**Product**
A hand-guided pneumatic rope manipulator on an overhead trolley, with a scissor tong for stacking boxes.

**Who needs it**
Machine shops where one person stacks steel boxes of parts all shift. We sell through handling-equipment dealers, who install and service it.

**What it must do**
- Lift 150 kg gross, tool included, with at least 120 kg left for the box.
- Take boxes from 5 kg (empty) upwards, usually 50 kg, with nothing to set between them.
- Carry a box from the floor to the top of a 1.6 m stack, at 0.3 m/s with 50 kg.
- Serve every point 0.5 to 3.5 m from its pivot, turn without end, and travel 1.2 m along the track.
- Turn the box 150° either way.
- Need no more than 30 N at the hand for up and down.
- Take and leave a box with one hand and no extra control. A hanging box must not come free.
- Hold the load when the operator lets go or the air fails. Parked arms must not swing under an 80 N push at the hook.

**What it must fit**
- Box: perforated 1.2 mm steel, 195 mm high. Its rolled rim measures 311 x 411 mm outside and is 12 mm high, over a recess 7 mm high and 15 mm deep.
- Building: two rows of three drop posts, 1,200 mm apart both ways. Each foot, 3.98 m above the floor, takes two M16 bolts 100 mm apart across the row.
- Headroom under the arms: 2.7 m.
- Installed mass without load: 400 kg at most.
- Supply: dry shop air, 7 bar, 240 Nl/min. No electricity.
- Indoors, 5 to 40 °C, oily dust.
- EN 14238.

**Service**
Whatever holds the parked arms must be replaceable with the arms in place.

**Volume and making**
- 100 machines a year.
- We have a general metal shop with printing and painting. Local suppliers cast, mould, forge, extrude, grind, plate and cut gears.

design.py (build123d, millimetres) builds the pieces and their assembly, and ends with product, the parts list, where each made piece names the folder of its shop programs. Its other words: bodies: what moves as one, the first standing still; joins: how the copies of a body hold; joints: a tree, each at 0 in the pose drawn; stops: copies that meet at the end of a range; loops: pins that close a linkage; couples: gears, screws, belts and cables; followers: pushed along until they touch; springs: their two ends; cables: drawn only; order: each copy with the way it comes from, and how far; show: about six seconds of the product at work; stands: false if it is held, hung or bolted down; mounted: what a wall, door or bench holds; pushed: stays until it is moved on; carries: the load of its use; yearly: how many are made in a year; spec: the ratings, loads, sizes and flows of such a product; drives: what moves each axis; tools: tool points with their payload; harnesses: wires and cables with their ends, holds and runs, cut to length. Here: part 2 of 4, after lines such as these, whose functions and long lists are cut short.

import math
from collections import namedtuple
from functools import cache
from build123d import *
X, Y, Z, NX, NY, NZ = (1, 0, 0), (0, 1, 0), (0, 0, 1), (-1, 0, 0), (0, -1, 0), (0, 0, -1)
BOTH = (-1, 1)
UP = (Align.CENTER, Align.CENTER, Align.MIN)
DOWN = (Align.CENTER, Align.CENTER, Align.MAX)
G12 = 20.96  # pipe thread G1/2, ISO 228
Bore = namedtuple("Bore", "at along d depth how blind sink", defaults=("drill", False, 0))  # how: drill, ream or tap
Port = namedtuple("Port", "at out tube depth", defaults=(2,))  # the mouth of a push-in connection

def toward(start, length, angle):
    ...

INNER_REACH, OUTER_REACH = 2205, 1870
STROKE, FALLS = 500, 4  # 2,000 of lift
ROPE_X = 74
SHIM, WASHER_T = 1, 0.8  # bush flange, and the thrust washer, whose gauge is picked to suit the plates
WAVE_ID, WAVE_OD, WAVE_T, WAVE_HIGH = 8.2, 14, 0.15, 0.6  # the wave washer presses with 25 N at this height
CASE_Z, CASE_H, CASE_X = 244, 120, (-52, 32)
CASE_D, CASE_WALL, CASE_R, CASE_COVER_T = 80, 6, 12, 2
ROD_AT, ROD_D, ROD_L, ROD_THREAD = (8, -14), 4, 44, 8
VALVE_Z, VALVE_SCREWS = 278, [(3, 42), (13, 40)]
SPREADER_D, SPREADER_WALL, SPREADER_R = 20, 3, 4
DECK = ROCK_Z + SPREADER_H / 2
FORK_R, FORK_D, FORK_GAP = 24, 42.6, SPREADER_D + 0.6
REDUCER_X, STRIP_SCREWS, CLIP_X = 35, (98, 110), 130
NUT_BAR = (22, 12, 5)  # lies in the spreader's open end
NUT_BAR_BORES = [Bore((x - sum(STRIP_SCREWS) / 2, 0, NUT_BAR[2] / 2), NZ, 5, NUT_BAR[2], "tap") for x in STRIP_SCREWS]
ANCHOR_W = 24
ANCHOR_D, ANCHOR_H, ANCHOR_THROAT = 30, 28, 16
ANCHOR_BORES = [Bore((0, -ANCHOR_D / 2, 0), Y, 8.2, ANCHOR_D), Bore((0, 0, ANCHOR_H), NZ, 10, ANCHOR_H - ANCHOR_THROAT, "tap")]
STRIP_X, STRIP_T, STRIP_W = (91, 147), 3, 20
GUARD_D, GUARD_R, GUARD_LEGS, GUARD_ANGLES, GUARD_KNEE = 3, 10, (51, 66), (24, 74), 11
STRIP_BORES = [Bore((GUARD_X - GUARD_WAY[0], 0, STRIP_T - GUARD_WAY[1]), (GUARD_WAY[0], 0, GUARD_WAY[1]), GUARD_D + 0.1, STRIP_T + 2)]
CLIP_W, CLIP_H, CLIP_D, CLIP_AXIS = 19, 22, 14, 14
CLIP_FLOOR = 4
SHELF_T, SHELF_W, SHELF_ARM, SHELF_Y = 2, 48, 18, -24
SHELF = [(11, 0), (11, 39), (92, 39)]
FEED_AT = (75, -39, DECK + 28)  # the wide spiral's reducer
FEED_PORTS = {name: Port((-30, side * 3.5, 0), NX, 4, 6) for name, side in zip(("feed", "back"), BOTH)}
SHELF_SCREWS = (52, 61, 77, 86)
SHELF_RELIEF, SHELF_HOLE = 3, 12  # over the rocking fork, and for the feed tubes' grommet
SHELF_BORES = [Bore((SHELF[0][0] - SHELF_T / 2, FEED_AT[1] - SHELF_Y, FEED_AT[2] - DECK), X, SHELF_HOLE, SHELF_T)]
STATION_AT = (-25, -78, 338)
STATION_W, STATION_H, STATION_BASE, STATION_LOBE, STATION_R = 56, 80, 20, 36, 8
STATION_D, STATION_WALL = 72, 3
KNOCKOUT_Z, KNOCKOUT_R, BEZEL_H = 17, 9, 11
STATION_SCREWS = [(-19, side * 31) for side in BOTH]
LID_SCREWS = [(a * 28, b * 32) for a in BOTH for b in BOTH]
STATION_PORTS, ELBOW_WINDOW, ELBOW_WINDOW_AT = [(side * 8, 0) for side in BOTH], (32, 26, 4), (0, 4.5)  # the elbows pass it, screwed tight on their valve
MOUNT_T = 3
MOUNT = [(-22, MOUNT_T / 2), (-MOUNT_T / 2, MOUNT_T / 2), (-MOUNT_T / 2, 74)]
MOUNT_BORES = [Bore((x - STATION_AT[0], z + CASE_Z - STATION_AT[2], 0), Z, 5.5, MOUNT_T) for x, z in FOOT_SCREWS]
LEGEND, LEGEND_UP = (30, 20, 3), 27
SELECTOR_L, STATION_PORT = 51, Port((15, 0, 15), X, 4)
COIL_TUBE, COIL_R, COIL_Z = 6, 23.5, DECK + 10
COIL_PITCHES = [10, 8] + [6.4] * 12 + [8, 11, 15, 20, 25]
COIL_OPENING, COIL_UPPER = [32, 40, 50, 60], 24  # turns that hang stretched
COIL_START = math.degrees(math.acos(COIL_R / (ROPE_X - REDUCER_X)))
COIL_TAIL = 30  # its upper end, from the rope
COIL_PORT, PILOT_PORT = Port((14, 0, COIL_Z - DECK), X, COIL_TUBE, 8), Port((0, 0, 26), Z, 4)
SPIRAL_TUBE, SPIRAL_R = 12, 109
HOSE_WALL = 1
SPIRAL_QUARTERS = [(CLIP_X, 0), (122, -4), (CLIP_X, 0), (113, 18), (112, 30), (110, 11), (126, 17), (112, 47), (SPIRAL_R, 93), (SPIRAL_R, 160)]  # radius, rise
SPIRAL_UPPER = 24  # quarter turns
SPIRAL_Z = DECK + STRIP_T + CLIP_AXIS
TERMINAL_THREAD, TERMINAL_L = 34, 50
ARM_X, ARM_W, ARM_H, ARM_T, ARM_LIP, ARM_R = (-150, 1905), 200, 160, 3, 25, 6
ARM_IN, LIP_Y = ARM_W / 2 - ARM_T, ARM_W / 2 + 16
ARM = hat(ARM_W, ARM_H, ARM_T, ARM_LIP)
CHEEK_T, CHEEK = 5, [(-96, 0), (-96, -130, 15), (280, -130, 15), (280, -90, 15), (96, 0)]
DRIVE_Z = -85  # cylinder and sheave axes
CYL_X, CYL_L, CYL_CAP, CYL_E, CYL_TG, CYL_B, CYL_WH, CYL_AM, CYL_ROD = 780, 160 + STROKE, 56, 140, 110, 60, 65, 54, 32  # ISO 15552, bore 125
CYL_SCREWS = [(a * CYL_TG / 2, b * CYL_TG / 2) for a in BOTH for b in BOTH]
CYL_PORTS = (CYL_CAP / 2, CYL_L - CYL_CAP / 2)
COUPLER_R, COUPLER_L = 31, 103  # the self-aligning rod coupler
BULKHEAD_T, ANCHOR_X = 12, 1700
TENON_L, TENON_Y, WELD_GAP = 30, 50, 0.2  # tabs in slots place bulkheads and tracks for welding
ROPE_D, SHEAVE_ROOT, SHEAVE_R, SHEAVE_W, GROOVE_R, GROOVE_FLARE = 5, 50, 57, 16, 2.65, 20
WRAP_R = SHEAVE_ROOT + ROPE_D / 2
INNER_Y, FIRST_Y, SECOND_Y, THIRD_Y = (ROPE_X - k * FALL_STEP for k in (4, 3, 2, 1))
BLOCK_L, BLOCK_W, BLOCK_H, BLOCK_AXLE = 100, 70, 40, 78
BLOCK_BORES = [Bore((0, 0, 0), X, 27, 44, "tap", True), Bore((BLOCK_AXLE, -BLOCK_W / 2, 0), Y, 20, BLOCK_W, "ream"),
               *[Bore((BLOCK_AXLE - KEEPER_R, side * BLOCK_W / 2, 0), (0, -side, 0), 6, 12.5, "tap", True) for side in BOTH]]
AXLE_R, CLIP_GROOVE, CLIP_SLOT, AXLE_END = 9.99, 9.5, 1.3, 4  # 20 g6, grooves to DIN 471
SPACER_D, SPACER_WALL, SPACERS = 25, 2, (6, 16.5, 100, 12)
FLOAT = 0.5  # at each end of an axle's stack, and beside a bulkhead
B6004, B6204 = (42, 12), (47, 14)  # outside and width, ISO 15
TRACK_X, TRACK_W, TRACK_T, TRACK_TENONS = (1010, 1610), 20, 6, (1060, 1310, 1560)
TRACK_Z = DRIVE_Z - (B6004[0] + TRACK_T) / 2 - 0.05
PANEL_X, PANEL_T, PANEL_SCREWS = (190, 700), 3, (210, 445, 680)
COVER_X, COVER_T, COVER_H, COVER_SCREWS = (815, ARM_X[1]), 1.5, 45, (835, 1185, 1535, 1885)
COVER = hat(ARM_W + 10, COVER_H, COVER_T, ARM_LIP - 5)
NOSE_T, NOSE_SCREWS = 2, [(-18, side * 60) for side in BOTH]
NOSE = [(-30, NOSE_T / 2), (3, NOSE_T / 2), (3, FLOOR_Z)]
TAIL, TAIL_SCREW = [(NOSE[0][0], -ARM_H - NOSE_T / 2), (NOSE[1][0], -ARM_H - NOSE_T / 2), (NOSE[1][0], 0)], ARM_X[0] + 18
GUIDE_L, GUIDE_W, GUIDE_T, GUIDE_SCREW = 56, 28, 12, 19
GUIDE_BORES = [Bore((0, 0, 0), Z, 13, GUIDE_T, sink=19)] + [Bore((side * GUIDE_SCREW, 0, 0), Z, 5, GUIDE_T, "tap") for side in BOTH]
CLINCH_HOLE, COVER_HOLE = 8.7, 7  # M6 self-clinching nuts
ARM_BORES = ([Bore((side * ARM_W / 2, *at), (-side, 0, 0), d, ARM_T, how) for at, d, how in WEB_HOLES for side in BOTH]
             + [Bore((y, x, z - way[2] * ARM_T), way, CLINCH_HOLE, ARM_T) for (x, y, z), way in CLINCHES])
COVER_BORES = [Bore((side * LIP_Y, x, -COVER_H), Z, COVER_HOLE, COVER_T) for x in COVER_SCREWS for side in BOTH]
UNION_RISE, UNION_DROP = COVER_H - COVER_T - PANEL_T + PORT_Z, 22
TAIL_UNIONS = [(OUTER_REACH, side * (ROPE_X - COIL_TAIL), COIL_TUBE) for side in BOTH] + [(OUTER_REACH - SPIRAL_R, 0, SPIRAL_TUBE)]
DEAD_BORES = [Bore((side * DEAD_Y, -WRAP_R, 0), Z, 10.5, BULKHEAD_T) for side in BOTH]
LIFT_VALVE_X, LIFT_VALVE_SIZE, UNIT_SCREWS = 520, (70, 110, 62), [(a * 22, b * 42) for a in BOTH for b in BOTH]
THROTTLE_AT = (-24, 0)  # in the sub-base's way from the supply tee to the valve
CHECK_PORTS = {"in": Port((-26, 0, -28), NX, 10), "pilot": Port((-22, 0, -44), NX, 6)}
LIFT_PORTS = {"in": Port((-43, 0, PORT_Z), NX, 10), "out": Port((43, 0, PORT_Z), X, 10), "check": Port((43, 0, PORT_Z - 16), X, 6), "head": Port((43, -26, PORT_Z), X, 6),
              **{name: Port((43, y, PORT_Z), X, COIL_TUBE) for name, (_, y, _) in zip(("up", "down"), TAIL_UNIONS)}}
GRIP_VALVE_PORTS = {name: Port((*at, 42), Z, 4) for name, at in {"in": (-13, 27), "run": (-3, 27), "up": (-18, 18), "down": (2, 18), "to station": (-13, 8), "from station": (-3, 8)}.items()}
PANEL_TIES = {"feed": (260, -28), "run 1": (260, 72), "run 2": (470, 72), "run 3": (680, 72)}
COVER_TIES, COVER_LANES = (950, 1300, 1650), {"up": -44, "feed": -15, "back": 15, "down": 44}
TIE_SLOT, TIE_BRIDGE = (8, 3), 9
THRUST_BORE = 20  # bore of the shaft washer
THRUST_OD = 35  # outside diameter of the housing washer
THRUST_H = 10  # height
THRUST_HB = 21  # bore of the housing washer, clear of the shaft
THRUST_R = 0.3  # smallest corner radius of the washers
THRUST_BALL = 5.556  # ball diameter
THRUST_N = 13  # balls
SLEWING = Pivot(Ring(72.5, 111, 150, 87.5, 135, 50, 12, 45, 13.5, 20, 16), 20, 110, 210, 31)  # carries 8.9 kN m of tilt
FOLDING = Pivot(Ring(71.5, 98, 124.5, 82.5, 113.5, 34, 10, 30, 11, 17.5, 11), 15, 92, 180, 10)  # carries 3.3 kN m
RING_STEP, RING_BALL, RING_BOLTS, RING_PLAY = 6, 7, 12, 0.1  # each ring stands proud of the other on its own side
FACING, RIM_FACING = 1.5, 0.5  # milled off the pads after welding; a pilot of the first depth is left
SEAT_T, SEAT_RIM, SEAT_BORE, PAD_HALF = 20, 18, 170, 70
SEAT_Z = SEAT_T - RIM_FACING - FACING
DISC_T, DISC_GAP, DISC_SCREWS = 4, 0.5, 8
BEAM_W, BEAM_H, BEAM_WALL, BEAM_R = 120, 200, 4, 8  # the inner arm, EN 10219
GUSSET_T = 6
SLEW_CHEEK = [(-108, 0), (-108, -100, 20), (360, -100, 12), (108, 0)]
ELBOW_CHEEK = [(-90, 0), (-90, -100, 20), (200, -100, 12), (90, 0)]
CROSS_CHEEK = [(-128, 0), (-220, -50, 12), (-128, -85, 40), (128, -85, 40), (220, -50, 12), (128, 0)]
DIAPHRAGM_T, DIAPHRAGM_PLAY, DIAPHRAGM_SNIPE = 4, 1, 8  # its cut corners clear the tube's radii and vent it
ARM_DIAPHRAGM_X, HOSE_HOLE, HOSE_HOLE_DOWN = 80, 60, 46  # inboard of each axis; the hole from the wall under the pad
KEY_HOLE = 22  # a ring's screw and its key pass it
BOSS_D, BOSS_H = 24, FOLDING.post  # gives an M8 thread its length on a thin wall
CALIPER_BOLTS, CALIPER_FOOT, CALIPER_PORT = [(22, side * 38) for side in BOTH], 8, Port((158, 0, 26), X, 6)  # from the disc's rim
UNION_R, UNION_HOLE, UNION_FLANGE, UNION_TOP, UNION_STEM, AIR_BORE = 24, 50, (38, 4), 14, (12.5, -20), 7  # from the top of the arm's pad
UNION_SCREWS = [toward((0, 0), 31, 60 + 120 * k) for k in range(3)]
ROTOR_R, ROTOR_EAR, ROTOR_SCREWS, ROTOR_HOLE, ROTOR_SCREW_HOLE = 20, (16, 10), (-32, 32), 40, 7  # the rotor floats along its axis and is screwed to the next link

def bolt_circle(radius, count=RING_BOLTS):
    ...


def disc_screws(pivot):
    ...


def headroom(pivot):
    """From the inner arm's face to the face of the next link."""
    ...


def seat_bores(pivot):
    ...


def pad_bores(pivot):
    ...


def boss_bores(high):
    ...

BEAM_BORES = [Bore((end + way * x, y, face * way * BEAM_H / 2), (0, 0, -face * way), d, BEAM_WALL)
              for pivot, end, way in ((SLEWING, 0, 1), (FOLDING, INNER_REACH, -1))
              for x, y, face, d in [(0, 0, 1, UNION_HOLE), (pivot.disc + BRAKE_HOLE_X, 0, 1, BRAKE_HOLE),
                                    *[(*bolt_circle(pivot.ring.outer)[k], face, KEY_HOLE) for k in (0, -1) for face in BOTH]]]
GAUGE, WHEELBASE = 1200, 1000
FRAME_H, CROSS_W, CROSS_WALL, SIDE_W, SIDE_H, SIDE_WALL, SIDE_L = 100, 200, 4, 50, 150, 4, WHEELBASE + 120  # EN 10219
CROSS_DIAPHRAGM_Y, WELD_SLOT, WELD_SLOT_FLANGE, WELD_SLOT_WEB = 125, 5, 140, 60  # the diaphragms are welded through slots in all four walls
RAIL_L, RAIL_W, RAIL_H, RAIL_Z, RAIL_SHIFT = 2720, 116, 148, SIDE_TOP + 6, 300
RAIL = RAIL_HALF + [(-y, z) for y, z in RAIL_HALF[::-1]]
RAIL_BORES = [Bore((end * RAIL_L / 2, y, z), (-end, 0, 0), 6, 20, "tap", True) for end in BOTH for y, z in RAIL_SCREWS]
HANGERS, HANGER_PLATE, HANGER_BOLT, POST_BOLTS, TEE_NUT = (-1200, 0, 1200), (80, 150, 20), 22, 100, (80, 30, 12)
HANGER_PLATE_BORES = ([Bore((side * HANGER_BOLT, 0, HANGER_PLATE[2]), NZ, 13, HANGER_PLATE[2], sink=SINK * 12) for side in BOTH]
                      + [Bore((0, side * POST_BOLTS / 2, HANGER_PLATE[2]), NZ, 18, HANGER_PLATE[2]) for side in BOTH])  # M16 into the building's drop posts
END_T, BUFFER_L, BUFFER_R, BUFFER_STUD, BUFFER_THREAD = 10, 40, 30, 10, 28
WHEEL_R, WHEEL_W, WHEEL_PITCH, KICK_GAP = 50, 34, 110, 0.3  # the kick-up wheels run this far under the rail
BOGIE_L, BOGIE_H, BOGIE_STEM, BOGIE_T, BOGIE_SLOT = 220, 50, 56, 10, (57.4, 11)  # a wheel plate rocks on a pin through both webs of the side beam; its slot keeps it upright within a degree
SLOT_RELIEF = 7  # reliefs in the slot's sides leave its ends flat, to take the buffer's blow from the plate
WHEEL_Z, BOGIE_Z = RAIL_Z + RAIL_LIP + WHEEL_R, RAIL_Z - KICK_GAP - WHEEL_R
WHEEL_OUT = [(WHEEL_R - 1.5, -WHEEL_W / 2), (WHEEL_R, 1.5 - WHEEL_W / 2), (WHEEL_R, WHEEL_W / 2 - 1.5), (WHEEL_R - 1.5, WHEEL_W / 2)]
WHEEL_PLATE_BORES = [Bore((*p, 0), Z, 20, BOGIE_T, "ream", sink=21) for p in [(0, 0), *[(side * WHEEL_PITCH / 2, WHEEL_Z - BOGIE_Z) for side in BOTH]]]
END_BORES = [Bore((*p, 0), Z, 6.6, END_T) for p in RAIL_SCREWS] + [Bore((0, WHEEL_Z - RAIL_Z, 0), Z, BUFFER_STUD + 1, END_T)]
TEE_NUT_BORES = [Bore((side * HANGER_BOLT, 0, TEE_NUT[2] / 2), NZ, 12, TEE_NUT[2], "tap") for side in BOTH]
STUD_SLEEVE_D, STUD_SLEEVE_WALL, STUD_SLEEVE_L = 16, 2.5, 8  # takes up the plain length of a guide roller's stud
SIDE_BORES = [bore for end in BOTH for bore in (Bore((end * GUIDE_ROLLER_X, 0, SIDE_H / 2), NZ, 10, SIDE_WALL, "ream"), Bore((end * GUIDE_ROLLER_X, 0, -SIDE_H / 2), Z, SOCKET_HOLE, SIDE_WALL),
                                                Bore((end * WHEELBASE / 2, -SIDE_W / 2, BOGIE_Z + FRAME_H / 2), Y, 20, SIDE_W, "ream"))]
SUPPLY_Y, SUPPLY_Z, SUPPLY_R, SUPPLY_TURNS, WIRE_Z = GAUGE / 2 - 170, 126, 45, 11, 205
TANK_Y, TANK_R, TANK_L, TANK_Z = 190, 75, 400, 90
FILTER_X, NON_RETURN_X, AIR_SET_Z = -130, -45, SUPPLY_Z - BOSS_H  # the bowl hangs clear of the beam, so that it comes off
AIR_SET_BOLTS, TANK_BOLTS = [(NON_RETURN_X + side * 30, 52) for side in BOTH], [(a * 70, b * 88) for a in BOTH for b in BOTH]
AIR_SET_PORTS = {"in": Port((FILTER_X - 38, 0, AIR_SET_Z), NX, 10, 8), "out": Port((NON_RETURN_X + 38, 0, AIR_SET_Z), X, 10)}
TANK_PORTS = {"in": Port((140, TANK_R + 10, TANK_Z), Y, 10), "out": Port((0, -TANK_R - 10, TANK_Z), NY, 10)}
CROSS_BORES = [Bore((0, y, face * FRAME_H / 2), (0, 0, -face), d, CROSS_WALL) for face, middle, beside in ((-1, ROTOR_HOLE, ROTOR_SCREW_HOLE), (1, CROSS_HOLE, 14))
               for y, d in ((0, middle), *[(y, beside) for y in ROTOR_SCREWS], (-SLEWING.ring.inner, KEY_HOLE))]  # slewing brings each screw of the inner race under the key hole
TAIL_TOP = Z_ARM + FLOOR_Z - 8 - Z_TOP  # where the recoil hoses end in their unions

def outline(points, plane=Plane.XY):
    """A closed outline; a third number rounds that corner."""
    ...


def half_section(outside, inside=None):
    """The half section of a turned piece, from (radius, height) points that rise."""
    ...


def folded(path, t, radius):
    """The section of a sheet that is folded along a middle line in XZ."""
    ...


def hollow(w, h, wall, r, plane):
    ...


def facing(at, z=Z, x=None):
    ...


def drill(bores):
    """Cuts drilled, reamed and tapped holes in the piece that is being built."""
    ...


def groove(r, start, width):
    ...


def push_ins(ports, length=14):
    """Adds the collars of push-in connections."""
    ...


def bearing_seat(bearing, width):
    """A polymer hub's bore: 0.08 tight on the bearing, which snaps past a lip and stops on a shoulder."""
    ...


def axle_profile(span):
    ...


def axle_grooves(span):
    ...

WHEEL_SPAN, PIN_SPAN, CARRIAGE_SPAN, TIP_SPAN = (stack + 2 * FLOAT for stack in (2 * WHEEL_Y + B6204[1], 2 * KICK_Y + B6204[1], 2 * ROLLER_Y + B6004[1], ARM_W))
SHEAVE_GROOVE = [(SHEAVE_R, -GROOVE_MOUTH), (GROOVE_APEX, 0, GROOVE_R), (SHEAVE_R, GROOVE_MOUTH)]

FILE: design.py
def make_rope_fork():
    with BuildPart() as fork:
        with BuildSketch(Plane.XZ):
            Circle(ANCHOR_W / 2)
            Rectangle(ANCHOR_W, ANCHOR_H, align=(Align.CENTER, Align.MIN))
        extrude(amount=ANCHOR_D / 2, both=True)
        with Locations((0, 0, ANCHOR_THROAT)):
            Box(2 * ANCHOR_W, FORK_GAP, 2 * ANCHOR_H, align=DOWN, mode=Mode.SUBTRACT)
        drill(ANCHOR_BORES)
    return fork.part


def make_clip_strip():
    with BuildPart() as strip:
        with BuildSketch():
            with Locations((sum(STRIP_X) / 2, 0)):
                RectangleRounded(STRIP_X[1] - STRIP_X[0], STRIP_W, 2)
        extrude(amount=STRIP_T)
        with Locations(*[(x, 0) for x in STRIP_SCREWS]):
            Hole(2.75)
        with Locations((CLIP_X, 0)):
            Hole(2.25)
        drill(STRIP_BORES)
    return strip.part


def make_nut_bar():
    with BuildPart() as bar:
        Box(*NUT_BAR)
        drill(NUT_BAR_BORES)
    return bar.part


def make_hose_guard():
    with BuildPart() as guard:
        with BuildLine(Plane.XZ) as path:
            FilletPolyline(toward((0, 0), -GUARD_LEGS[0], GUARD_ANGLES[0]), (0, 0), toward((0, 0), GUARD_LEGS[1], GUARD_ANGLES[1]), radius=GUARD_R)
        with BuildSketch(Plane(Wire(path.line.edges()) @ 0, z_dir=Wire(path.line.edges()) % 0)):
            Circle(GUARD_D / 2)
        sweep(path=Wire(path.line.edges()))
    return guard.part


def make_hose_clip():
    with BuildPart() as clip:
        with BuildSketch(Plane.XZ):
            RectangleRounded(CLIP_W, CLIP_H, 1.5, align=(Align.CENTER, Align.MIN))
            with Locations((0, CLIP_AXIS)):
                Circle(SPIRAL_TUBE / 2 + 0.5, mode=Mode.SUBTRACT)
            Polygon((-4.5, CLIP_AXIS), (4.5, CLIP_AXIS), (6, CLIP_H + 1), (-6, CLIP_H + 1), align=None, mode=Mode.SUBTRACT)
        extrude(amount=CLIP_D / 2, both=True)
        with Locations((0, 0, CLIP_H)):
            CounterBoreHole(2.25, 4, CLIP_H - CLIP_FLOOR)
    return clip.part


def make_hose_bracket():
    (x, _), (_, top), _ = SHELF
    with BuildPart() as bracket:
        extrude(folded(SHELF, SHELF_T, SHELF_T), SHELF_W / 2, both=True)
        with Locations((x + 12, SHELF_ARM - SHELF_W / 2, 0)):
            Box(100, 100, 100, align=(Align.MIN, Align.MIN, Align.MIN), mode=Mode.SUBTRACT)
        with Locations((x, -SPREADER_D / 2 - SHELF_Y, 0)):
            Box(10, 100, 2 * SHELF_RELIEF, align=(Align.CENTER, Align.MAX, Align.CENTER), mode=Mode.SUBTRACT)
        with Locations(*[(at, FEED_AT[1] - SHELF_Y, top) for at in SHELF_SCREWS]):
            Hole(2.25)
        drill(SHELF_BORES)
    return bracket.part


def make_station_bracket():
    middle = -STATION_AT[1] - CASE_D / 2
    with BuildPart() as bracket:
        extrude(folded(MOUNT, MOUNT_T, MOUNT_T), STATION_H / 2, both=True)
        with Locations((-MOUNT_T - 4, CASE_Z + CASE_H - CASE_R - STATION_AT[2], -1)):
            Box(50, 50, 3 * MOUNT_T + 1, align=(Align.CENTER, Align.MIN, Align.MIN), mode=Mode.SUBTRACT)
        with BuildSketch(Plane((0, 0, middle), NZ, X)):
            with Locations(*STATION_SCREWS):
                Circle(2.25)
            with Locations(ELBOW_WINDOW_AT):
                RectangleRounded(*ELBOW_WINDOW)
        extrude(amount=-MOUNT_T, mode=Mode.SUBTRACT)
        drill(MOUNT_BORES)
    return bracket.part


def station_parting(grow=0.0):
    """What belongs to the base: a low tray with a round lobe up each side."""
    with BuildSketch(Plane.YZ) as sketch:
        Rectangle(2 * STATION_H, 2 * STATION_BASE)
        Circle(STATION_LOBE + grow)
    return sketch.sketch


def station_shell():
    with BuildPart() as shell:
        with BuildSketch():
            RectangleRounded(STATION_D, STATION_H, STATION_R)
        extrude(amount=STATION_W)
        fillet(shell.edges().group_by(Axis.Z)[-1], 3)
        with BuildSketch(Plane.XY.offset(STATION_WALL)):
            Rectangle(STATION_D - 2 * STATION_WALL, STATION_H - 2 * STATION_WALL)
            with GridLocations(STATION_D, STATION_H, 2, 2):
                RectangleRounded(26, 26, 5, mode=Mode.SUBTRACT)
        extrude(amount=STATION_W - 2 * STATION_WALL, mode=Mode.SUBTRACT)
    return shell.part


def make_station_base():
    with BuildPart() as base:
        add(station_shell())
        extrude(station_parting(), STATION_D, both=True, mode=Mode.INTERSECT)
        with BuildSketch(*[Plane((side * STATION_D / 2, 0, KNOCKOUT_Z), z_dir=(side, 0, 0)) for side in BOTH]):
            Circle(KNOCKOUT_R + 1.2)
            Circle(KNOCKOUT_R, mode=Mode.SUBTRACT)
        extrude(amount=-1.2, mode=Mode.SUBTRACT)
        with BuildSketch():
            with Locations(*STATION_SCREWS):
                Circle(2.25)
            with Locations(ELBOW_WINDOW_AT):
                RectangleRounded(*ELBOW_WINDOW)
        extrude(amount=STATION_WALL, mode=Mode.SUBTRACT)
        with Locations(*[(*p, STATION_BASE) for p in LID_SCREWS]):
            Hole(1.15, 12)
    return base.part


def make_station_lid():
    with BuildPart() as lid:
        add(station_shell())
        extrude(station_parting(0.3), STATION_D, both=True, mode=Mode.SUBTRACT)
        with Locations((0, 0, STATION_W)):
            Hole(8.15)  # 16 mm operator, IEC 60947-5-1
            with Locations(*LID_SCREWS):
                CounterBoreHole(1.7, 3.2, STATION_W - STATION_BASE - 5)
    return lid.part


def make_legend_plate():
    with BuildPart() as plate:
        with BuildSketch():
            RectangleRounded(*LEGEND[:2], 3)
        extrude(amount=LEGEND[2])
    return plate.part


# ================================================================ outer arm
def make_outer_arm():
    with BuildPart() as arm:
        extrude(Pos(0, ARM_X[0], 0) * folded(ARM, ARM_T, ARM_R), ARM_X[1] - ARM_X[0], dir=Y)
        with BuildSketch():
            Circle(ROTOR_HOLE / 2)
            with Locations(*[(0, x) for x in ROTOR_SCREWS]):
                Circle(ROTOR_SCREW_HOLE / 2)
            with Locations((0, FOLDING.ring.inner)):
                Circle(KEY_HOLE / 2)
            with Locations(*[(side * TENON_Y, x + BULKHEAD_T / 2) for x in (CYL_X, ANCHOR_X) for side in BOTH]):
                Rectangle(TENON_L + WELD_GAP, BULKHEAD_T + WELD_GAP)
        extrude(amount=-ARM_T, mode=Mode.SUBTRACT)
        with BuildSketch(Plane.YZ):
            with Locations(*[(x, TRACK_Z) for x in TRACK_TENONS]):
                Rectangle(TENON_L + WELD_GAP, TRACK_T + WELD_GAP)
        extrude(amount=ARM_W, both=True, mode=Mode.SUBTRACT)
        drill(ARM_BORES)
    return arm.part


def make_arm_cheek():
    """Leads the arm's moment from its webs into the pivot pad."""
    with BuildPart() as cheek:
        extrude(outline(CHEEK), CHEEK_T, dir=Z)
    return cheek.part


def arm_inside():
    """The outline of a plate that is welded across the arm; the drive's axis is at the origin."""
    top, low = -ARM_T - DRIVE_Z, -ARM_H - DRIVE_Z + 1
    near, far = TENON_Y - TENON_L / 2, TENON_Y + TENON_L / 2
    half = [(ARM_IN - FLOAT, low), (ARM_IN - FLOAT, top, ARM_R + 1), (far, top), (far, top + ARM_T), (near, top + ARM_T), (near, top)]
    return outline(half + [(-p[0], *p[1:]) for p in half[::-1]])


def make_cylinder_bulkhead():
    with BuildPart() as plate:
        extrude(arm_inside(), BULKHEAD_T, dir=Z)
        Hole(CYL_B / 2 + 0.25)
        with Locations(*CYL_SCREWS):
            Hole(6.5)
    return plate.part


def make_anchor_bulkhead():
    with BuildPart() as plate:
        with BuildSketch():
            add(arm_inside())
            with Locations(*[(side * (SECOND_Y + 6), WRAP_R) for side in BOTH]):
                SlotOverall(42, 20, mode=Mode.SUBTRACT)
            with Locations(*[(side * (SECOND_Y + 6), -WRAP_R) for side in BOTH]):
                SlotOverall(20, 16, mode=Mode.SUBTRACT)
            SlotOverall(130, 44, mode=Mode.SUBTRACT)
        extrude(amount=BULKHEAD_T)
        drill(DEAD_BORES)
    return plate.part


def make_carriage_track():
    tenons = [(x + way * TENON_L / 2, y) for x in TRACK_TENONS for way, y in ((-1, 0), (-1, ARM_T), (1, ARM_T), (1, 0))]
    with BuildPart() as track:
        extrude(outline([(TRACK_X[0], -TRACK_W), (TRACK_X[0], 0), *tenons, (TRACK_X[1], 0), (TRACK_X[1], -TRACK_W)]), TRACK_T, dir=Z)
    return track.part


def make_carriage_block():
    with BuildPart() as block:
        Box(BLOCK_L, BLOCK_W, BLOCK_H, align=(Align.MIN, Align.CENTER, Align.CENTER))
        drill(BLOCK_BORES)
    return block.part


def axle(span):
    with BuildPart() as shaft:
        revolve(half_section(axle_profile(span)), Axis.Z)
        for place in axle_grooves(span):
            groove(*place)
    return shaft.part


def make_carriage_axle():
    return axle(CARRIAGE_SPAN)


def make_tip_axle():
    return axle(TIP_SPAN)


def make_wheel_axle():
    return axle(WHEEL_SPAN)


def make_bogie_pin():
    return axle(PIN_SPAN)


def spacer(length):
    with BuildPart() as tube:
        Cylinder(SPACER_D / 2, length)
        Hole(SPACER_D / 2 - SPACER_WALL)
    return tube.part


def make_short_spacer():
    return spacer(SPACERS[0])


def make_side_spacer():
    return spacer(SPACERS[1])


def make_middle_spacer():
    return spacer(SPACERS[2])


def make_pin_spacer():
    return spacer(SPACERS[3])


def make_sheave():
    with BuildPart() as sheave:
        revolve(half_section([(SHEAVE_R, -SHEAVE_W / 2), *SHEAVE_GROOVE, (SHEAVE_R, SHEAVE_W / 2)], bearing_seat(B6004, SHEAVE_W)), Axis.Z)
    return sheave.part


def make_valve_panel():
    with BuildPart() as panel:
        with BuildSketch():
            with Locations((sum(PANEL_X) / 2, 0)):
                RectangleRounded(PANEL_X[1] - PANEL_X[0], ARM_W + 2 * ARM_LIP, 6)
            with Locations(*[(x, side * LIP_Y) for x in PANEL_SCREWS for side in BOTH]):
                Circle(COVER_HOLE / 2, mode=Mode.SUBTRACT)
            with Locations((LIFT_VALVE_X, 0)), Locations(*UNIT_SCREWS):
                Circle(2.75, mode=Mode.SUBTRACT)
            with Locations(*PANEL_TIES.values()), GridLocations(0, TIE_BRIDGE, 1, 2):
                SlotOverall(*TIE_SLOT, mode=Mode.SUBTRACT)
        extrude(amount=PANEL_T)
    return panel.part


def make_drive_cover():
    with BuildPart() as cover:
        extrude(Pos(0, COVER_X[0], 0) * folded(COVER, COVER_T, COVER_T), COVER_X[1] - COVER_X[0], dir=Y)
        with Locations(*[(side * ROPE_X, OUTER_REACH) for side in BOTH]):
            Hole(8)
        with Locations(*[(side * ROPE_X, OUTER_REACH + way * GUIDE_SCREW) for side in BOTH for way in BOTH]):
            Hole(2.75)
        for x, y, tube in TAIL_UNIONS:
            with Locations((y, x)):
                Hole(tube / 2 + 4.2)
        with BuildSketch():
            with Locations(*[(y, x) for x in COVER_TIES for y in COVER_LANES.values()]), GridLocations(TIE_BRIDGE, 0, 2, 1):
                SlotOverall(*TIE_SLOT, rotation=90)
        extrude(amount=-COVER_T, mode=Mode.SUBTRACT)
        drill(COVER_BORES)
    return cover.part


def make_nose_cover():
    with BuildPart() as cover:
        extrude(folded(NOSE, NOSE_T, NOSE_T), ARM_W / 2 + 5, both=True)
        with Locations(*NOSE_SCREWS):
            Hole(COVER_HOLE / 2)
    return cover.part


def make_tail_cover():
    half = [(ARM_W / 2 + ARM_LIP, -2 * ARM_H), (ARM_W / 2 + ARM_LIP, 15 - ARM_H), (ARM_W / 2, 40 - ARM_H), (ARM_W / 2, 0, ARM_R + ARM_T)]
    with BuildPart() as cover:
        extrude(folded(TAIL, NOSE_T, NOSE_T), ARM_W, both=True)
        extrude(outline(half + [(-p[0], *p[1:]) for p in half[::-1]], Plane.YZ), ARM_H, both=True, mode=Mode.INTERSECT)
        with Locations(*[(ARM_X[0] - TAIL_SCREW, side * LIP_Y) for side in BOTH]):
            Hole(COVER_HOLE / 2)
    return cover.part


def make_rope_guide():
    with BuildPart() as guide:
        with BuildSketch():
            RectangleRounded(GUIDE_L, GUIDE_W, 5)
        extrude(amount=GUIDE_T)
        drill(GUIDE_BORES)
    return guide.part


# ================================================================ pivots and inner arm
def ring_seat(pivot):
    """Takes a slewing ring's outer race in its recess and the brake disc on its rim."""
    with BuildPart() as pad:
        with BuildSketch():
            Circle(pivot.ring.outside + SEAT_RIM)
            SlotOverall(2 * pivot.ring.inner + KEY_HOLE + 2, SEAT_BORE, mode=Mode.SUBTRACT)
        extrude(amount=SEAT_T - RIM_FACING)
        with Locations((0, 0, SEAT_Z)):
            Cylinder(pivot.ring.outside + RING_PLAY, FACING, align=UP, mode=Mode.SUBTRACT)
        drill(seat_bores(pivot))
    return pad.part


def make_slew_seat():
    return ring_seat(SLEWING)


def make_elbow_seat():
    return ring_seat(FOLDING)


def ring_pad(pivot):
    """Takes a slewing ring's inner race round its pilot, and the rotary union on it."""
    with BuildPart() as pad:
        with BuildSketch():
            Circle(pivot.ring.track)
            RectangleRounded(2 * pivot.tail, 2 * PAD_HALF, 4)
        extrude(amount=pivot.plate - FACING)
        Cylinder(pivot.ring.bore - RING_PLAY, pivot.plate, align=UP)
        Hole(UNION_HOLE / 2)
        drill(pad_bores(pivot))
    return pad.part


def make_slew_pad():
    return ring_pad(SLEWING)


def make_elbow_pad():
    return ring_pad(FOLDING)


def gusset(points):
    """Doubles a tube's web under a ring, and runs out at the web's middle, where bending doesn't strain its weld."""
    with BuildPart() as cheek:
        extrude(outline(points), GUSSET_T, dir=Z)
    return cheek.part


def make_slew_cheek():
    return gusset(SLEW_CHEEK)


def make_elbow_cheek():
    return gusset(ELBOW_CHEEK)

def make_cross_cheek():
    return gusset(CROSS_CHEEK)


def diaphragm(width, height, wall):
    """Keeps a tube's section square where a ring twists it; it stands on one wall, at y = 0."""
    with BuildPart() as plate:
        with BuildSketch() as sketch:
            Rectangle(width - 2 * wall - DIAPHRAGM_PLAY, height - 2 * wall - DIAPHRAGM_PLAY, align=(Align.CENTER, Align.MIN))
            chamfer(sketch.vertices(), DIAPHRAGM_SNIPE)
        extrude(amount=DIAPHRAGM_T)
    return plate.part


def make_arm_diaphragm():
    with BuildPart() as plate:
        add(diaphragm(BEAM_W, BEAM_H, BEAM_WALL))
        with Locations((0, HOSE_HOLE_DOWN)):
            Hole(HOSE_HOLE / 2)
    return plate.part


def make_cross_diaphragm():
    return diaphragm(CROSS_W, FRAME_H, CROSS_WALL)


def half_disc(pivot):
    """Two make a brake disc, which is changed with the arms in place."""
    with BuildPart() as disc:
        with BuildSketch():
            Circle(pivot.disc)
            Circle(pivot.ring.outside + 1, mode=Mode.SUBTRACT)
            with Locations(*disc_screws(pivot)):
                Circle(3.3, mode=Mode.SUBTRACT)
            split(bisect_by=Plane.ZX.offset(DISC_GAP / 2))
        extrude(amount=DISC_T)
    return disc.part


def make_slew_disc():
    return half_disc(SLEWING)


def make_elbow_disc():
    return half_disc(FOLDING)


def make_inner_arm():
    with BuildPart() as arm:
        extrude(hollow(BEAM_W, BEAM_H, BEAM_WALL, BEAM_R, Plane.YZ.offset(-SLEWING.tail)), SLEWING.tail + INNER_REACH + FOLDING.tail)
        drill(BEAM_BORES)
    return arm.part


def make_weld_boss(high=BOSS_H):
    with BuildPart() as boss:
        Cylinder(BOSS_D / 2, high, align=UP)
        drill(boss_bores(high))
    return boss.part


def make_caliper_post():
    return make_weld_boss(SLEWING.post)


# ================================================================ trolley and rails
def make_cross_beam():
    with BuildPart() as beam:
        extrude(hollow(CROSS_W, FRAME_H, CROSS_WALL, 2 * CROSS_WALL, Plane.XZ), (GAUGE - SIDE_W) / 2, both=True)
        for up, length in ((Z, WELD_SLOT_FLANGE), (X, WELD_SLOT_WEB)):
            with BuildSketch(Plane((0, 0, 0), Y, up)):
                with GridLocations(2 * CROSS_DIAPHRAGM_Y, 0, 2, 1):
                    SlotOverall(length, WELD_SLOT, rotation=90)
            extrude(amount=CROSS_W, both=True, mode=Mode.SUBTRACT)
        drill(CROSS_BORES)
    return beam.part


def make_side_beam():
    with BuildPart() as beam:
        extrude(hollow(SIDE_W, SIDE_H, SIDE_WALL, 2 * SIDE_WALL, Plane.YZ), SIDE_L / 2, both=True)
        with BuildSketch():
            with GridLocations(WHEELBASE, 0, 2, 1):
                Rectangle(*BOGIE_SLOT)
                with GridLocations(BOGIE_SLOT[0] - SLOT_RELIEF, 0, 2, 1):
                    SlotCenterToCenter(BOGIE_SLOT[1], SLOT_RELIEF, rotation=90)
        extrude(amount=SIDE_H, mode=Mode.SUBTRACT)
        drill(SIDE_BORES)
    return beam.part


def make_stud_sleeve():
    with BuildPart() as sleeve:
        Cylinder(STUD_SLEEVE_D / 2, STUD_SLEEVE_L, align=UP)
        Hole(STUD_SLEEVE_D / 2 - STUD_SLEEVE_WALL)
    return sleeve.part


def make_wheel_plate():
    """It rocks on its pin, so that its four wheels share the load."""
    low, top = (WHEEL_Z - BOGIE_Z + way * BOGIE_H / 2 for way in BOTH)
    half = [(BOGIE_STEM / 2, -BOGIE_STEM / 2, 20), (BOGIE_STEM / 2, low, 15), (BOGIE_L / 2, low, 5), (BOGIE_L / 2, top, 5)]
    with BuildPart() as plate:
        extrude(outline(half + [(-x, z, r) for x, z, r in half[::-1]]), BOGIE_T, dir=Z)
        drill(WHEEL_PLATE_BORES)
    return plate.part


def make_wheel():
    with BuildPart() as wheel:
        revolve(half_section(WHEEL_OUT, bearing_seat(B6204, WHEEL_W)), Axis.Z)
    return wheel.part


def make_rail():
    with BuildPart() as rail:
        extrude(outline(RAIL, Plane.YZ), RAIL_L / 2, both=True)
        drill(RAIL_BORES)
    return rail.part


def make_rail_end_plate(ear=False):
    wire_y, half = SUPPLY_Y - GAUGE / 2, RAIL_W / 2
    top, low = WIRE_Z - RAIL_Z + 24, SUPPLY_Z - RAIL_Z - 22
    side = [(-half, RAIL_H), (wire_y - 22, top, 12), (wire_y - 22, low, 12), (-half, low, 10)] if ear else [(-half, RAIL_H, 3)]
    with BuildPart() as plate:
        extrude(outline([(-half, -5, 3), (half, -5, 3), (half, RAIL_H, 3), *side]), END_T, dir=Z)
        if ear:
            with Locations((wire_y, WIRE_Z - RAIL_Z)):
                Hole(5.5)
            with Locations((wire_y, SUPPLY_Z - RAIL_Z)):
                Hole(9.2)
        drill(END_BORES)
    return plate.part


def make_wire_end_plate():
    return make_rail_end_plate(ear=True)


def make_rail_hanger():
    with BuildPart() as plate:
        with BuildSketch():
            RectangleRounded(*HANGER_PLATE[:2], 10)
        extrude(amount=HANGER_PLATE[2])
        drill(HANGER_PLATE_BORES)
    return plate.part


def make_hanger_nut():
    with BuildPart() as bar:
        Box(*TEE_NUT)
        drill(TEE_NUT_BORES)
    return bar.part


# ================================================================ standard parts
FLATS = {4: 7, 5: 8, 6: 10, 8: 13, 10: 16, 12: 18, 27: 41}


def hexagon(flats, z=0):
    with BuildSketch(Plane.XY.offset(z)) as sketch:
        RegularPolygon(flats / 2, 6, major_radius=False)
    return sketch.sketch


def hex_head(flats, height):
    """Adds a hexagon with turned corners, as the first feature of a bolt or nut."""
    r, edge = flats / 2, flats / 16
    extrude(hexagon(flats), height)
    revolve(half_section([(0.98 * r, 0), (1.17 * r, edge), (1.17 * r, height - edge), (0.98 * r, height)]), Axis.Z, mode=Mode.INTERSECT)


def shank(d, length):
    return [(0.4 * d, -length), (d / 2, 0.1 * d - length)]


@cache
def make_cap_screw(d, length):
    r, key = {3: (2.75, 2.5), 4: (3.5, 3), 5: (4.25, 4), 6: (5, 5), 8: (6.5, 6), 10: (8, 8), 12: (9, 10)}[d]
    with BuildPart() as screw:
        revolve(half_section([*shank(d, length), (d / 2, 0), (r, 0), (r, 0.9 * d), (r - 0.1 * d, d)]), Axis.Z)
        extrude(hexagon(key, d), -0.55 * d, mode=Mode.SUBTRACT)
    return screw.part


@cache
def make_button_screw(d, length):
    r, high, key = {2.9: (2.8, 2.2, 2), 4: (3.8, 2.2, 2.5), 5: (4.75, 2.75, 3), 6: (5.25, 3.3, 4)}[d]
    with BuildPart() as screw:
        revolve(half_section([*shank(d, length), (d / 2, 0), (r, 0), (r, 0.15 * high), (0.82 * r, 0.68 * high, 0.7 * r), (0.48 * r, high)]), Axis.Z)
        extrude(hexagon(key, high), -0.6 * high, mode=Mode.SUBTRACT)
    return screw.part


@cache
def make_countersunk_screw(d, length):
    with BuildPart() as screw:
        revolve(half_section([*shank(d, length), (d / 2, -0.62 * d), (1.12 * d, 0)]), Axis.Z)
        extrude(hexagon(2 * d / 3), -0.4 * d, mode=Mode.SUBTRACT)
    return screw.part


@cache
def make_hex_bolt(d, length):
    with BuildPart() as bolt:
        hex_head(FLATS[d], {6: 4, 8: 5.3, 12: 7.5}[d])
        revolve(half_section([*shank(d, length), (d / 2, 0)]), Axis.Z)
    return bolt.part


@cache
def make_nut(d, height, flats=None):
    with BuildPart() as nut:
        hex_head(flats or FLATS[d], height)
        Hole(d / 2)
    return nut.part


@cache
def make_locking_nut(d):
    low, high = {4: (3.2, 5), 5: (4, 6), 6: (5.2, 7), 8: (6.8, 9.2), 10: (8.4, 11.4), 12: (10.8, 14.4)}[d]
    with BuildPart() as nut:
        hex_head(FLATS[d], low)
        revolve(half_section([(0.47 * FLATS[d], low), (0.47 * FLATS[d], high, d / 9), (d / 2, high)]), Axis.Z)
        Hole(d / 2)
    return nut.part


@cache
def make_ring(bore, outside, width):
    with BuildPart() as ring:
        Cylinder(outside / 2, width, align=UP)
        Hole(bore / 2)
    return ring.part


def make_hardened_dowel(d, length):
    with BuildPart() as pin:
        revolve(half_section([(d / 2 - 0.32, 0), (d / 2, 1.2), (d / 2, length, 0.48), (1, length)]), Axis.Z)
    return pin.part


def wave_edge(radius):
    turns = [math.radians(10 * k) for k in range(36)]
    wave = (WAVE_HIGH - WAVE_T) / 2
    return Edge.make_spline([(radius * math.cos(a), radius * math.sin(a), wave + wave * math.cos(3 * a)) for a in turns], periodic=True)


def make_wave_washer():
    with BuildPart() as washer:
        extrude(Face.make_surface_from_curves(wave_edge(WAVE_ID / 2), wave_edge(WAVE_OD / 2)), amount=WAVE_T, dir=Z)
    return washer.part


def make_circlip():
    with BuildPart() as clip:
        with BuildSketch():
            Circle(CLIP_GROOVE + 2.6)
            with Locations((0, -CLIP_GROOVE - 1)):
                RectangleRounded(12, 6, 2)
                Rectangle(3.6, 8, mode=Mode.SUBTRACT)
            Circle(CLIP_GROOVE, mode=Mode.SUBTRACT)
        extrude(amount=1.2)
    return clip.part


def make_shoulder_screw(shoulder, length):
    d, long, head, high, key = {6: (5, 9.5, 5, 4.5, 3), 8: (6, 11, 6.5, 5.5, 4), 12: (10, 16, 9, 8, 6)}[shoulder]
    r, top = shoulder / 2 - 0.02, length + high
    with BuildPart() as screw:
        revolve(half_section([*shank(d, long), (d / 2, 0), (r, 0), (r, length), (head, length), (head, top - 1), (head - 1, top)]), Axis.Z)
        extrude(hexagon(key, top), -0.6 * high, mode=Mode.SUBTRACT)
    return screw.part


def make_clinch_nut():
    with BuildPart() as nut:
        revolve(half_section([(CLINCH_HOLE / 2, -0.9), (CLINCH_HOLE / 2, 0), (5.5, 0), (5.5, 4)]), Axis.Z)
        Hole(3)
    return nut.part


def make_flanged_bush(bore, outside, length, flange):
    with BuildPart() as bush:
        revolve(half_section([(outside / 2 - 0.2, SHIM - length), (outside / 2, SHIM + 0.6 - length), (outside / 2, 0), (flange / 2, 0), (flange / 2, SHIM)]), Axis.Z)
        Hole(bore / 2)
    return bush.part


def make_trunnion_screw():
    with BuildPart() as screw:
        revolve(half_section([(3.5, -5), (3.5, 0), (5, 0), (5, 14.2), (4.2, 15)]), Axis.Z)
        extrude(hexagon(5, 15), -4, mode=Mode.SUBTRACT)
    return screw.part


def make_slotted_nut(d, outside, height, slot, depth):
    with BuildPart() as nut:
        Cylinder(outside / 2, height, align=UP)
        Hole(d / 2)
        with PolarLocations(outside / 2, 4):
            Box(2 * depth, slot, height, align=UP, mode=Mode.SUBTRACT)
    return nut.part


def thrust_helper(bore, outside):
    with BuildPart() as washer:
        Cylinder(outside / 2, (THRUST_H - 0.55 * THRUST_BALL) / 2, align=(Align.CENTER, Align.CENTER, Align.MIN))
        Cylinder(bore / 2, THRUST_H, mode=Mode.SUBTRACT)
        fillet(washer.edges().filter_by(GeomType.CIRCLE).group_by(Axis.Z)[0], THRUST_R)
        with Locations((0, 0, THRUST_H / 2 + 0.02 * THRUST_BALL - 0.02)):
            Torus((THRUST_BORE + THRUST_OD) / 4, 0.52 * THRUST_BALL, mode=Mode.SUBTRACT)  # the groove that the balls run in
    return washer.part


def make_thrust_housing_washer():
    return thrust_helper(THRUST_HB, THRUST_OD)


def make_thrust_balls():
    with BuildPart() as balls:
        Cylinder((THRUST_BORE + THRUST_OD) / 4 + 0.58 * THRUST_BALL, 0.35 * THRUST_BALL)  # the cage
        Cylinder((THRUST_BORE + THRUST_OD) / 4 - 0.58 * THRUST_BALL, THRUST_H, mode=Mode.SUBTRACT)
        with PolarLocations((THRUST_BORE + THRUST_OD) / 4, THRUST_N):
            Sphere(THRUST_BALL / 2)
    return Pos(0, 0, THRUST_H / 2) * balls.part


def make_thrust_shaft_washer():
    return Location((0, 0, THRUST_H), (180, 0, 0)) * thrust_helper(THRUST_BORE, THRUST_OD - 0.2)


def race(ring, edge, track, low, circle, facing_way):
    top, middle = low + ring.high - RING_STEP, ring.high / 2
    section = [(edge, low, 1), (track, low), (track, middle - RING_BALL), (track + RING_BALL, middle), (track, middle + RING_BALL), (track, top), (edge, top, 1)]
    with BuildPart() as part:
        revolve(outline(section, Plane.XZ), Axis.Z)
        with Locations(*[facing((*p, top if facing_way == Z else low), facing_way) for p in bolt_circle(circle)]):
            CounterBoreHole(ring.hole / 2, ring.head / 2, ring.sunk)
    return part.part


def make_inner_race(ring):
    return race(ring, ring.bore, ring.track - 0.02, 0, ring.inner, Z)


def make_outer_race(ring):
    return race(ring, ring.outside, ring.track + 0.02, RING_STEP, ring.outer, NZ)


def make_grommet(r, wall, share=0.7):
    with BuildPart() as grommet:
        revolve(half_section([(r + 0.8, -wall - 1.2), (r + 0.8, -wall), (r, -wall), (r, 0), (r + 1.5, 0), (r + 1, 1.5)]), Axis.Z)
        Hole(share * r)
    return grommet.part


def make_guide_roller():
    with BuildPart() as roller:
        revolve(half_section([*shank(10, 23), (5, 0), (8.75, 0), (8.75, 0.6), (11, 0.6), (11, 12.6), (8.75, 12.6), (8.75, 13)]), Axis.Z)
        extrude(hexagon(5, 13), -4, mode=Mode.SUBTRACT)
    return roller.part


def make_buffer():
    with BuildPart() as buffer:
        revolve(half_section([*shank(BUFFER_STUD, BUFFER_THREAD), (BUFFER_STUD / 2, 0), (BUFFER_R, 0), (BUFFER_R, BUFFER_L, 3), (1, BUFFER_L)]), Axis.Z)
    return buffer.part


def make_tube_plug(w, h, wall):
    with BuildPart() as plug:
        with BuildSketch():
            RectangleRounded(w, h, 2 * wall)
        extrude(amount=5)
        extrude(hollow(w - 2 * wall + 0.08, h - 2 * wall + 0.08, 2, wall + 0.2, Plane.XY), -15)
    return plug.part


def make_rope_terminal():
    """Swaged on the rope; the thread points down."""
    with BuildPart() as terminal:
        revolve(half_section([*shank(10, TERMINAL_THREAD), (5, 0), (4.5, 0), (4.5, TERMINAL_L - 3), (3.5, TERMINAL_L)]), Axis.Z)
        extrude(hexagon(10), 8)
    return terminal.part


# ================================================================ bought air parts
def make_cylinder_barrel():
    """The front face is at z = 0; the ports face -y."""
    with BuildPart() as barrel:
        with BuildSketch(Plane.XY, Plane.XY.offset(CYL_CAP - CYL_L)):
            RectangleRounded(CYL_E, CYL_E, 14)
        extrude(amount=-CYL_CAP)
        Cylinder(66, CYL_L, align=DOWN)
        Cylinder(CYL_B / 2, 40, align=UP)
        with Locations(*CYL_SCREWS):
            Cylinder(6, CYL_L, align=DOWN)
        with Locations((0, 0, -CYL_CAP)):
            Cylinder(62.5, CYL_L - 2 * CYL_CAP, align=DOWN, mode=Mode.SUBTRACT)
            Cylinder(CYL_ROD / 2 + 0.03, 2 * CYL_CAP, align=UP, mode=Mode.SUBTRACT)
        drill([Bore((*p, 0), NZ, 12, 20) for p in CYL_SCREWS])
        for down, way in zip(CYL_PORTS, (NZ, Z)):
            drill([Bore((0, -CYL_E / 2, -down), Y, G12, 14), Bore((0, -CYL_E / 2, -down), Y, 14, 38), Bore((0, -40, -down), way, 12, CYL_CAP)])
    return barrel.part


def make_cylinder_rod():
    back, front = CYL_CAP - CYL_L, -CYL_CAP - STROKE
    with BuildPart() as rod:
        revolve(half_section([(62.47, back), (62.47, front), (CYL_ROD / 2, front), (CYL_ROD / 2, CYL_WH), (13.5, CYL_WH), (13.5, CYL_WH + CYL_AM - 2), (11.5, CYL_WH + CYL_AM)]), Axis.Z)
    return rod.part


def gauge(place):
    with Locations(place):
        Cylinder(7, 6, align=UP)
        with Locations((0, 0, 16)):
            Cylinder(18, 12, align=DOWN)
            Cylinder(16, 1.5, align=DOWN, mode=Mode.SUBTRACT)


def make_rod_coupler():
    with BuildPart() as coupler:
        hex_head(FLATS[27], COUPLER_L)
        revolve(half_section([(COUPLER_R - 2, 40), (COUPLER_R, 42), (COUPLER_R, 88), (COUPLER_R - 2, 90), (13.5, 90), (13.5, COUPLER_L + CYL_AM - 2), (11.5, COUPLER_L + CYL_AM)]), Axis.Z)
        drill([Bore((0, 0, 0), Z, 27, 42)])
    return coupler.part


def make_lift_valve():
    """It hangs under z = 0."""
    with BuildPart() as valve:
        with BuildSketch():
            RectangleRounded(*LIFT_VALVE_SIZE[:2], 3)
        extrude(amount=-LIFT_VALVE_SIZE[2])
        Cylinder(11, LIFT_VALVE_SIZE[2] + 40, align=DOWN)  # silencer
        with Locations(THROTTLE_AT):
            Cylinder(5, LIFT_VALVE_SIZE[2] + 14, align=DOWN)  # the lifting throttle's locked screw
        push_ins(LIFT_PORTS.values())
        drill([Bore((*p, 0), NZ, 5, 9) for p in UNIT_SCREWS])
    return valve.part


def make_check_valve():
    with BuildPart() as valve:
        revolve(half_section([(5, -60), (5, -52), (11, -52), (11, -38), (15, -38), (15, 0), (G12 / 2, 0), (G12 / 2, 11)]), Axis.Z)
        push_ins(CHECK_PORTS.values())
    return valve.part


def make_breather(d, flats, height):
    with BuildPart() as breather:
        hex_head(flats, 3.5)
        revolve(half_section([*shank(d, 2 + d / 2), (d / 2, 1), (0.42 * flats, 1), (0.36 * flats, height)]), Axis.Z)
    return breather.part


def make_elbow(high, ports):
    """A moulded push-in elbow on an M5 stud."""
    with BuildPart() as elbow:
        hex_head(8, 4)
        revolve(half_section([*shank(5, 3), (2.5, 4), (5.8, 4), (5.8, high + 6, 2), (1, high + 6)]), Axis.Z)
        push_ins(ports, 13)
    return elbow.part


def make_bulkhead_union(tube, *side_ports):
    """Its collar lies on z = 0; the thread and the recoil hose are below."""
    r = tube / 2 + 4
    top = UNION_RISE + r if side_ports else UNION_RISE
    with BuildPart() as union:
        hex_head(tube + 11, 5)
        revolve(half_section([(r, -UNION_DROP), (r, top, 2), (1, top)]), Axis.Z)
        drill([Bore((0, 0, -UNION_DROP), Z, tube, UNION_DROP - 8 - COVER_T)])
        push_ins(side_ports or [Port((0, 0, UNION_RISE + 4), Z, tube)], 20)
    return union.part


def make_feed_reducer():
    with BuildPart() as reducer:
        with BuildSketch():
            Polygon((-30, 0), (30, 0), (30, 7.5), (26, 7.5), (26, 9), (6, 9), (6, 6.5), (0, 6.5), (0, 8.5), (-26, 8.5), (-26, 7), (-30, 7), align=None)
        revolve(axis=Axis.X)
        top = DECK + SHELF[1][1] - SHELF_T / 2 - FEED_AT[2]
        with Locations((sum(SHELF_SCREWS) / len(SHELF_SCREWS) - FEED_AT[0], 0, 0)):
            Box(SHELF_SCREWS[-1] - SHELF_SCREWS[0] + 8, 10, top, align=UP)
        drill([Bore((30, 0, 0), NX, SPIRAL_TUBE, 8), *[Bore(port.at, X, port.tube, port.depth) for port in FEED_PORTS.values()],
               *[Bore((x - FEED_AT[0], 0, top), NZ, 4, 7) for x in SHELF_SCREWS]])
    return reducer.part


def make_grip_valve():
    """Its spool lies on the z axis."""
    wall = CASE_WALL - CASE_D / 2 - ROD_AT[1]
    with BuildPart() as valve:
        extrude(outline([(-25, wall, 2), (11, wall, 2), (11, 33, 2), (-25, 33, 2)]), 34, dir=Z)
        push_ins(GRIP_VALVE_PORTS.values())
        drill([Bore((0, 0, 0), Z, 9.06, 28), *[Bore((x - ROD_AT[0], wall, z + CASE_Z - VALVE_Z), Y, 3, 8) for x, z in VALVE_SCREWS]])
    return valve.part


def make_grip_spool():
    with BuildPart() as spool:
        Cylinder(4.5, 32, align=UP)
        drill([Bore((0, 0, 0), Z, ROD_D, ROD_THREAD + 2)])
    return spool.part


def make_selector_valve():
    """The lid's face is at z = 0."""
    with BuildPart() as valve:
        revolve(half_section([(8, -STATION_WALL), (8, BEZEL_H)]), Axis.Z)
        with Locations((0, 0, -STATION_WALL)):
            Box(32, 30, SELECTOR_L - STATION_WALL, align=DOWN)
        drill([Bore((0, 0, BEZEL_H), NZ, 8.06, 10), *[Bore((*p, -SELECTOR_L), Z, 5, 5) for p in STATION_PORTS]])
    return valve.part


def make_selector_bezel():
    with BuildPart() as bezel:
        revolve(half_section([(10, 0), (10, BEZEL_H - 1.5), (9, BEZEL_H - 0.5)]), Axis.Z)
        Hole(8)
    return bezel.part


def make_selector_knob():
    with BuildPart() as knob:
        revolve(half_section([(4, -9), (4, 0), (10.5, 0), (10.5, 14, 1.5), (1, 14)]), Axis.Z)
        with Locations(*[(side * 14, 0, 4) for side in BOTH]):
            Box(20, 30, 12, align=UP, mode=Mode.SUBTRACT)
    return knob.part


def make_union_rotor(pivot, *ports):
    """Its ears lie on the next link at z = 0."""
    (stem, low), pad = UNION_STEM, pivot.plate - headroom(pivot)
    with BuildPart() as rotor:
        revolve(half_section([(stem, pad + low), (stem, pad + UNION_TOP + 2), (ROTOR_R, pad + UNION_TOP + 2), (ROTOR_R, 0)]), Axis.Z)
        with BuildSketch():
            SlotCenterToCenter(2 * ROTOR_SCREWS[1], ROTOR_EAR[0])
        extrude(amount=-ROTOR_EAR[1])
        push_ins(ports)
        Hole(AIR_BORE / 2)
        drill([Bore((x, 0, 0), NZ, 6, ROTOR_EAR[1]) for x in ROTOR_SCREWS])
    return rotor.part


def make_union_housing(*ports):
    (flange, thick), low, main = UNION_FLANGE, ports[-1].at[2] - 12, ports[0].at
    with BuildPart() as housing:
        revolve(half_section([(UNION_R - 1, low), (UNION_R, low + 1), (UNION_R, 0), (flange, 0), (flange, thick), (UNION_R, thick), (UNION_R, UNION_TOP)]), Axis.Z)
        with Locations((main[0] - 3, 0, main[2] + 12)):
            Box(UNION_R, 2 * UNION_R, -low, align=(Align.MIN, Align.CENTER, Align.MAX), mode=Mode.SUBTRACT)
        push_ins(ports)
        drill([Bore((0, 0, UNION_TOP), NZ, 2 * UNION_STEM[0] + 0.06, UNION_TOP - UNION_STEM[1] + 2), Bore((0, 0, 0), NZ, AIR_BORE, AIR_BORE - main[2]),
               Bore(main, NX, AIR_BORE - 0.5, main[0]), *[Bore((*p, 0), Z, 6.6, thick) for p in UNION_SCREWS]])
    return housing.part


def make_brake_caliper():
    """Its foot lies on the arm's bosses at z = 0; the disc's rim is at x = 0, and the spring chamber works the jaws through a lever."""
    disc, gap = headroom(FOLDING) - SEAT_T + RIM_FACING - DISC_T / 2 - FOLDING.post, DISC_T / 2 + 0.5
    side = [(60, 0), (-28, 0), (-28, disc - gap), (4, disc - gap), (4, disc + gap), (-28, disc + gap), (-28, disc + 16, 4), (60, disc + 16, 12)]
    with BuildPart() as caliper:
        extrude(outline(side, Plane.XZ), 25, both=True)
        with BuildSketch():
            with Locations((CALIPER_BOLTS[0][0], 0)):
                SlotCenterToCenter(math.dist(*CALIPER_BOLTS), BOSS_D + 4, rotation=90)
        extrude(amount=CALIPER_FOOT)
        with Locations((100, 0, CALIPER_PORT.at[2])):
            Cylinder(50, 42)
        push_ins([CALIPER_PORT])
        with Locations(*CALIPER_BOLTS):
            Hole(4.5)
    return caliper.part


def make_air_set():
    """In the order of flow: 5 micron filter-regulator with gauge, and non-return valve."""
    with BuildPart() as unit:
        extrude(outline([(26, 0), (66, 0), (66, 4), (30, 4), (30, AIR_SET_Z + 20), (26, AIR_SET_Z + 20)], Plane.YZ.offset(NON_RETURN_X)), 45, both=True)
        with Locations((FILTER_X, 0, AIR_SET_Z), (NON_RETURN_X, 0, AIR_SET_Z)):
            Box(54, 54, 50)
        with Locations(facing((FILTER_X, 0, AIR_SET_Z), X)):
            Cylinder(16, NON_RETURN_X - FILTER_X, align=UP)
        revolve(Pos(FILTER_X, 0, AIR_SET_Z) * half_section([(4, -114), (4, -104), (22, -100, 10), (22, 36), (17, 36), (16, 62)]), Axis((FILTER_X, 0, 0), Z))
        gauge(facing((FILTER_X, -27, AIR_SET_Z), NY))
        push_ins(AIR_SET_PORTS.values())
        drill([Bore((*p, 0), Z, 9, 4) for p in AIR_SET_BOLTS])
    return unit.part


def make_reservoir():
    with BuildPart() as tank:
        with Locations(facing((0, 0, TANK_Z), X, Z)):
            Cylinder(TANK_R, TANK_L)
        fillet(tank.edges().filter_by(GeomType.CIRCLE), 45)
        with GridLocations(2 * TANK_BOLTS[-1][0], 0, 2, 1):
            Box(30, 200, 4, align=UP)
            Box(4, 100, TANK_Z - 40, align=UP)
        push_ins(TANK_PORTS.values())
        drill([Bore((*p, 0), Z, 9, 4) for p in TANK_BOLTS])
    return tank.part


def hose(tube, points, start, end):
    """A heat-set hose through points, with a straight tail (a vector) at each end."""
    first, last, start, end = Vector(points[0]), Vector(points[-1]), Vector(start), Vector(end)
    spots = [Vector(p) for p in points]
    ways = [start, *((b - a).normalized() + (c - b).normalized() for a, b, c in zip(spots, spots[1:], spots[2:])), end]
    with BuildPart() as part:
        with BuildLine() as path:
            Line(first - start, first)
            for a, b, u, v in zip(spots, spots[1:], ways, ways[1:]):  # two tangent arcs from point to point
                u, v, chord = u.normalized(), v.normalized(), b - a
                reach = chord.dot(chord) / (chord.dot(u + v) + math.sqrt(chord.dot(u + v) ** 2 + 2 * (1 - u.dot(v)) * chord.dot(chord)))
                middle = (a + b + (u - v) * reach) / 2
                TangentArc(a, middle, tangent=u)
                TangentArc(middle, b, tangent=chord - (u + v) * reach)
            Line(last, last + end)
        with BuildSketch(Plane(first - start, z_dir=start), Plane(last + end, z_dir=end)) as ends:
            Circle(tube / 2)
            Circle(tube / 2 - HOSE_WALL, mode=Mode.SUBTRACT)
        mouths = ends.sketch.faces().sort_by_distance(first)
        add(Solid(Shell([*mouths, *(face for rim in mouths[0].wires() for face in Shell.sweep(rim, path.wire()).faces())])), clean=False)
    return part.part


def make_pilot_coil():
    """Its own weight stacks the lower turns and opens the upper ones."""
    top = TAIL_TOP - COIL_Z - 20
    pitches = COIL_PITCHES + COIL_OPENING
    pitches += [(top - 20 - sum(pitches)) / COIL_UPPER] * COIL_UPPER
    rises = [p / 3 for p in pitches for _ in range(3)]
    points = [(*toward((0, 0), COIL_R, 120 * k + COIL_START), sum(rises[:k])) for k in range(len(rises))]
    lead = (ROPE_X - REDUCER_X) * math.sin(math.radians(COIL_START)) - COIL_PORT.at[0] + COIL_PORT.depth
    return hose(COIL_TUBE, points + [(COIL_TAIL, 0, top)], (*toward((0, 0), lead, 90 + COIL_START), 0), (0, 0, 20))


def make_feed_spiral():
    top, (_, last) = TAIL_TOP - SPIRAL_Z - 30, SPIRAL_QUARTERS[-1]
    quarters = SPIRAL_QUARTERS + [(SPIRAL_R, last + (top - 60 - last) * (k + 1) / SPIRAL_UPPER) for k in range(SPIRAL_UPPER - 1)] + [(SPIRAL_R, top)]
    points = [(*toward((0, 0), r, 90 * k), z) for k, (r, z) in enumerate(quarters)]
    for k, side in ((2, -1), (0, 1)):  # through the two clips
        points[k:k + 1] = [(side * CLIP_X, side * y, 0) for y in (-CLIP_D / 2, CLIP_D / 2)]
    return hose(SPIRAL_TUBE, [(FEED_AT[0] + 31, FEED_AT[1], FEED_AT[2] - SPIRAL_Z)] + points, (9, 0, 0), (0, 0, 30))
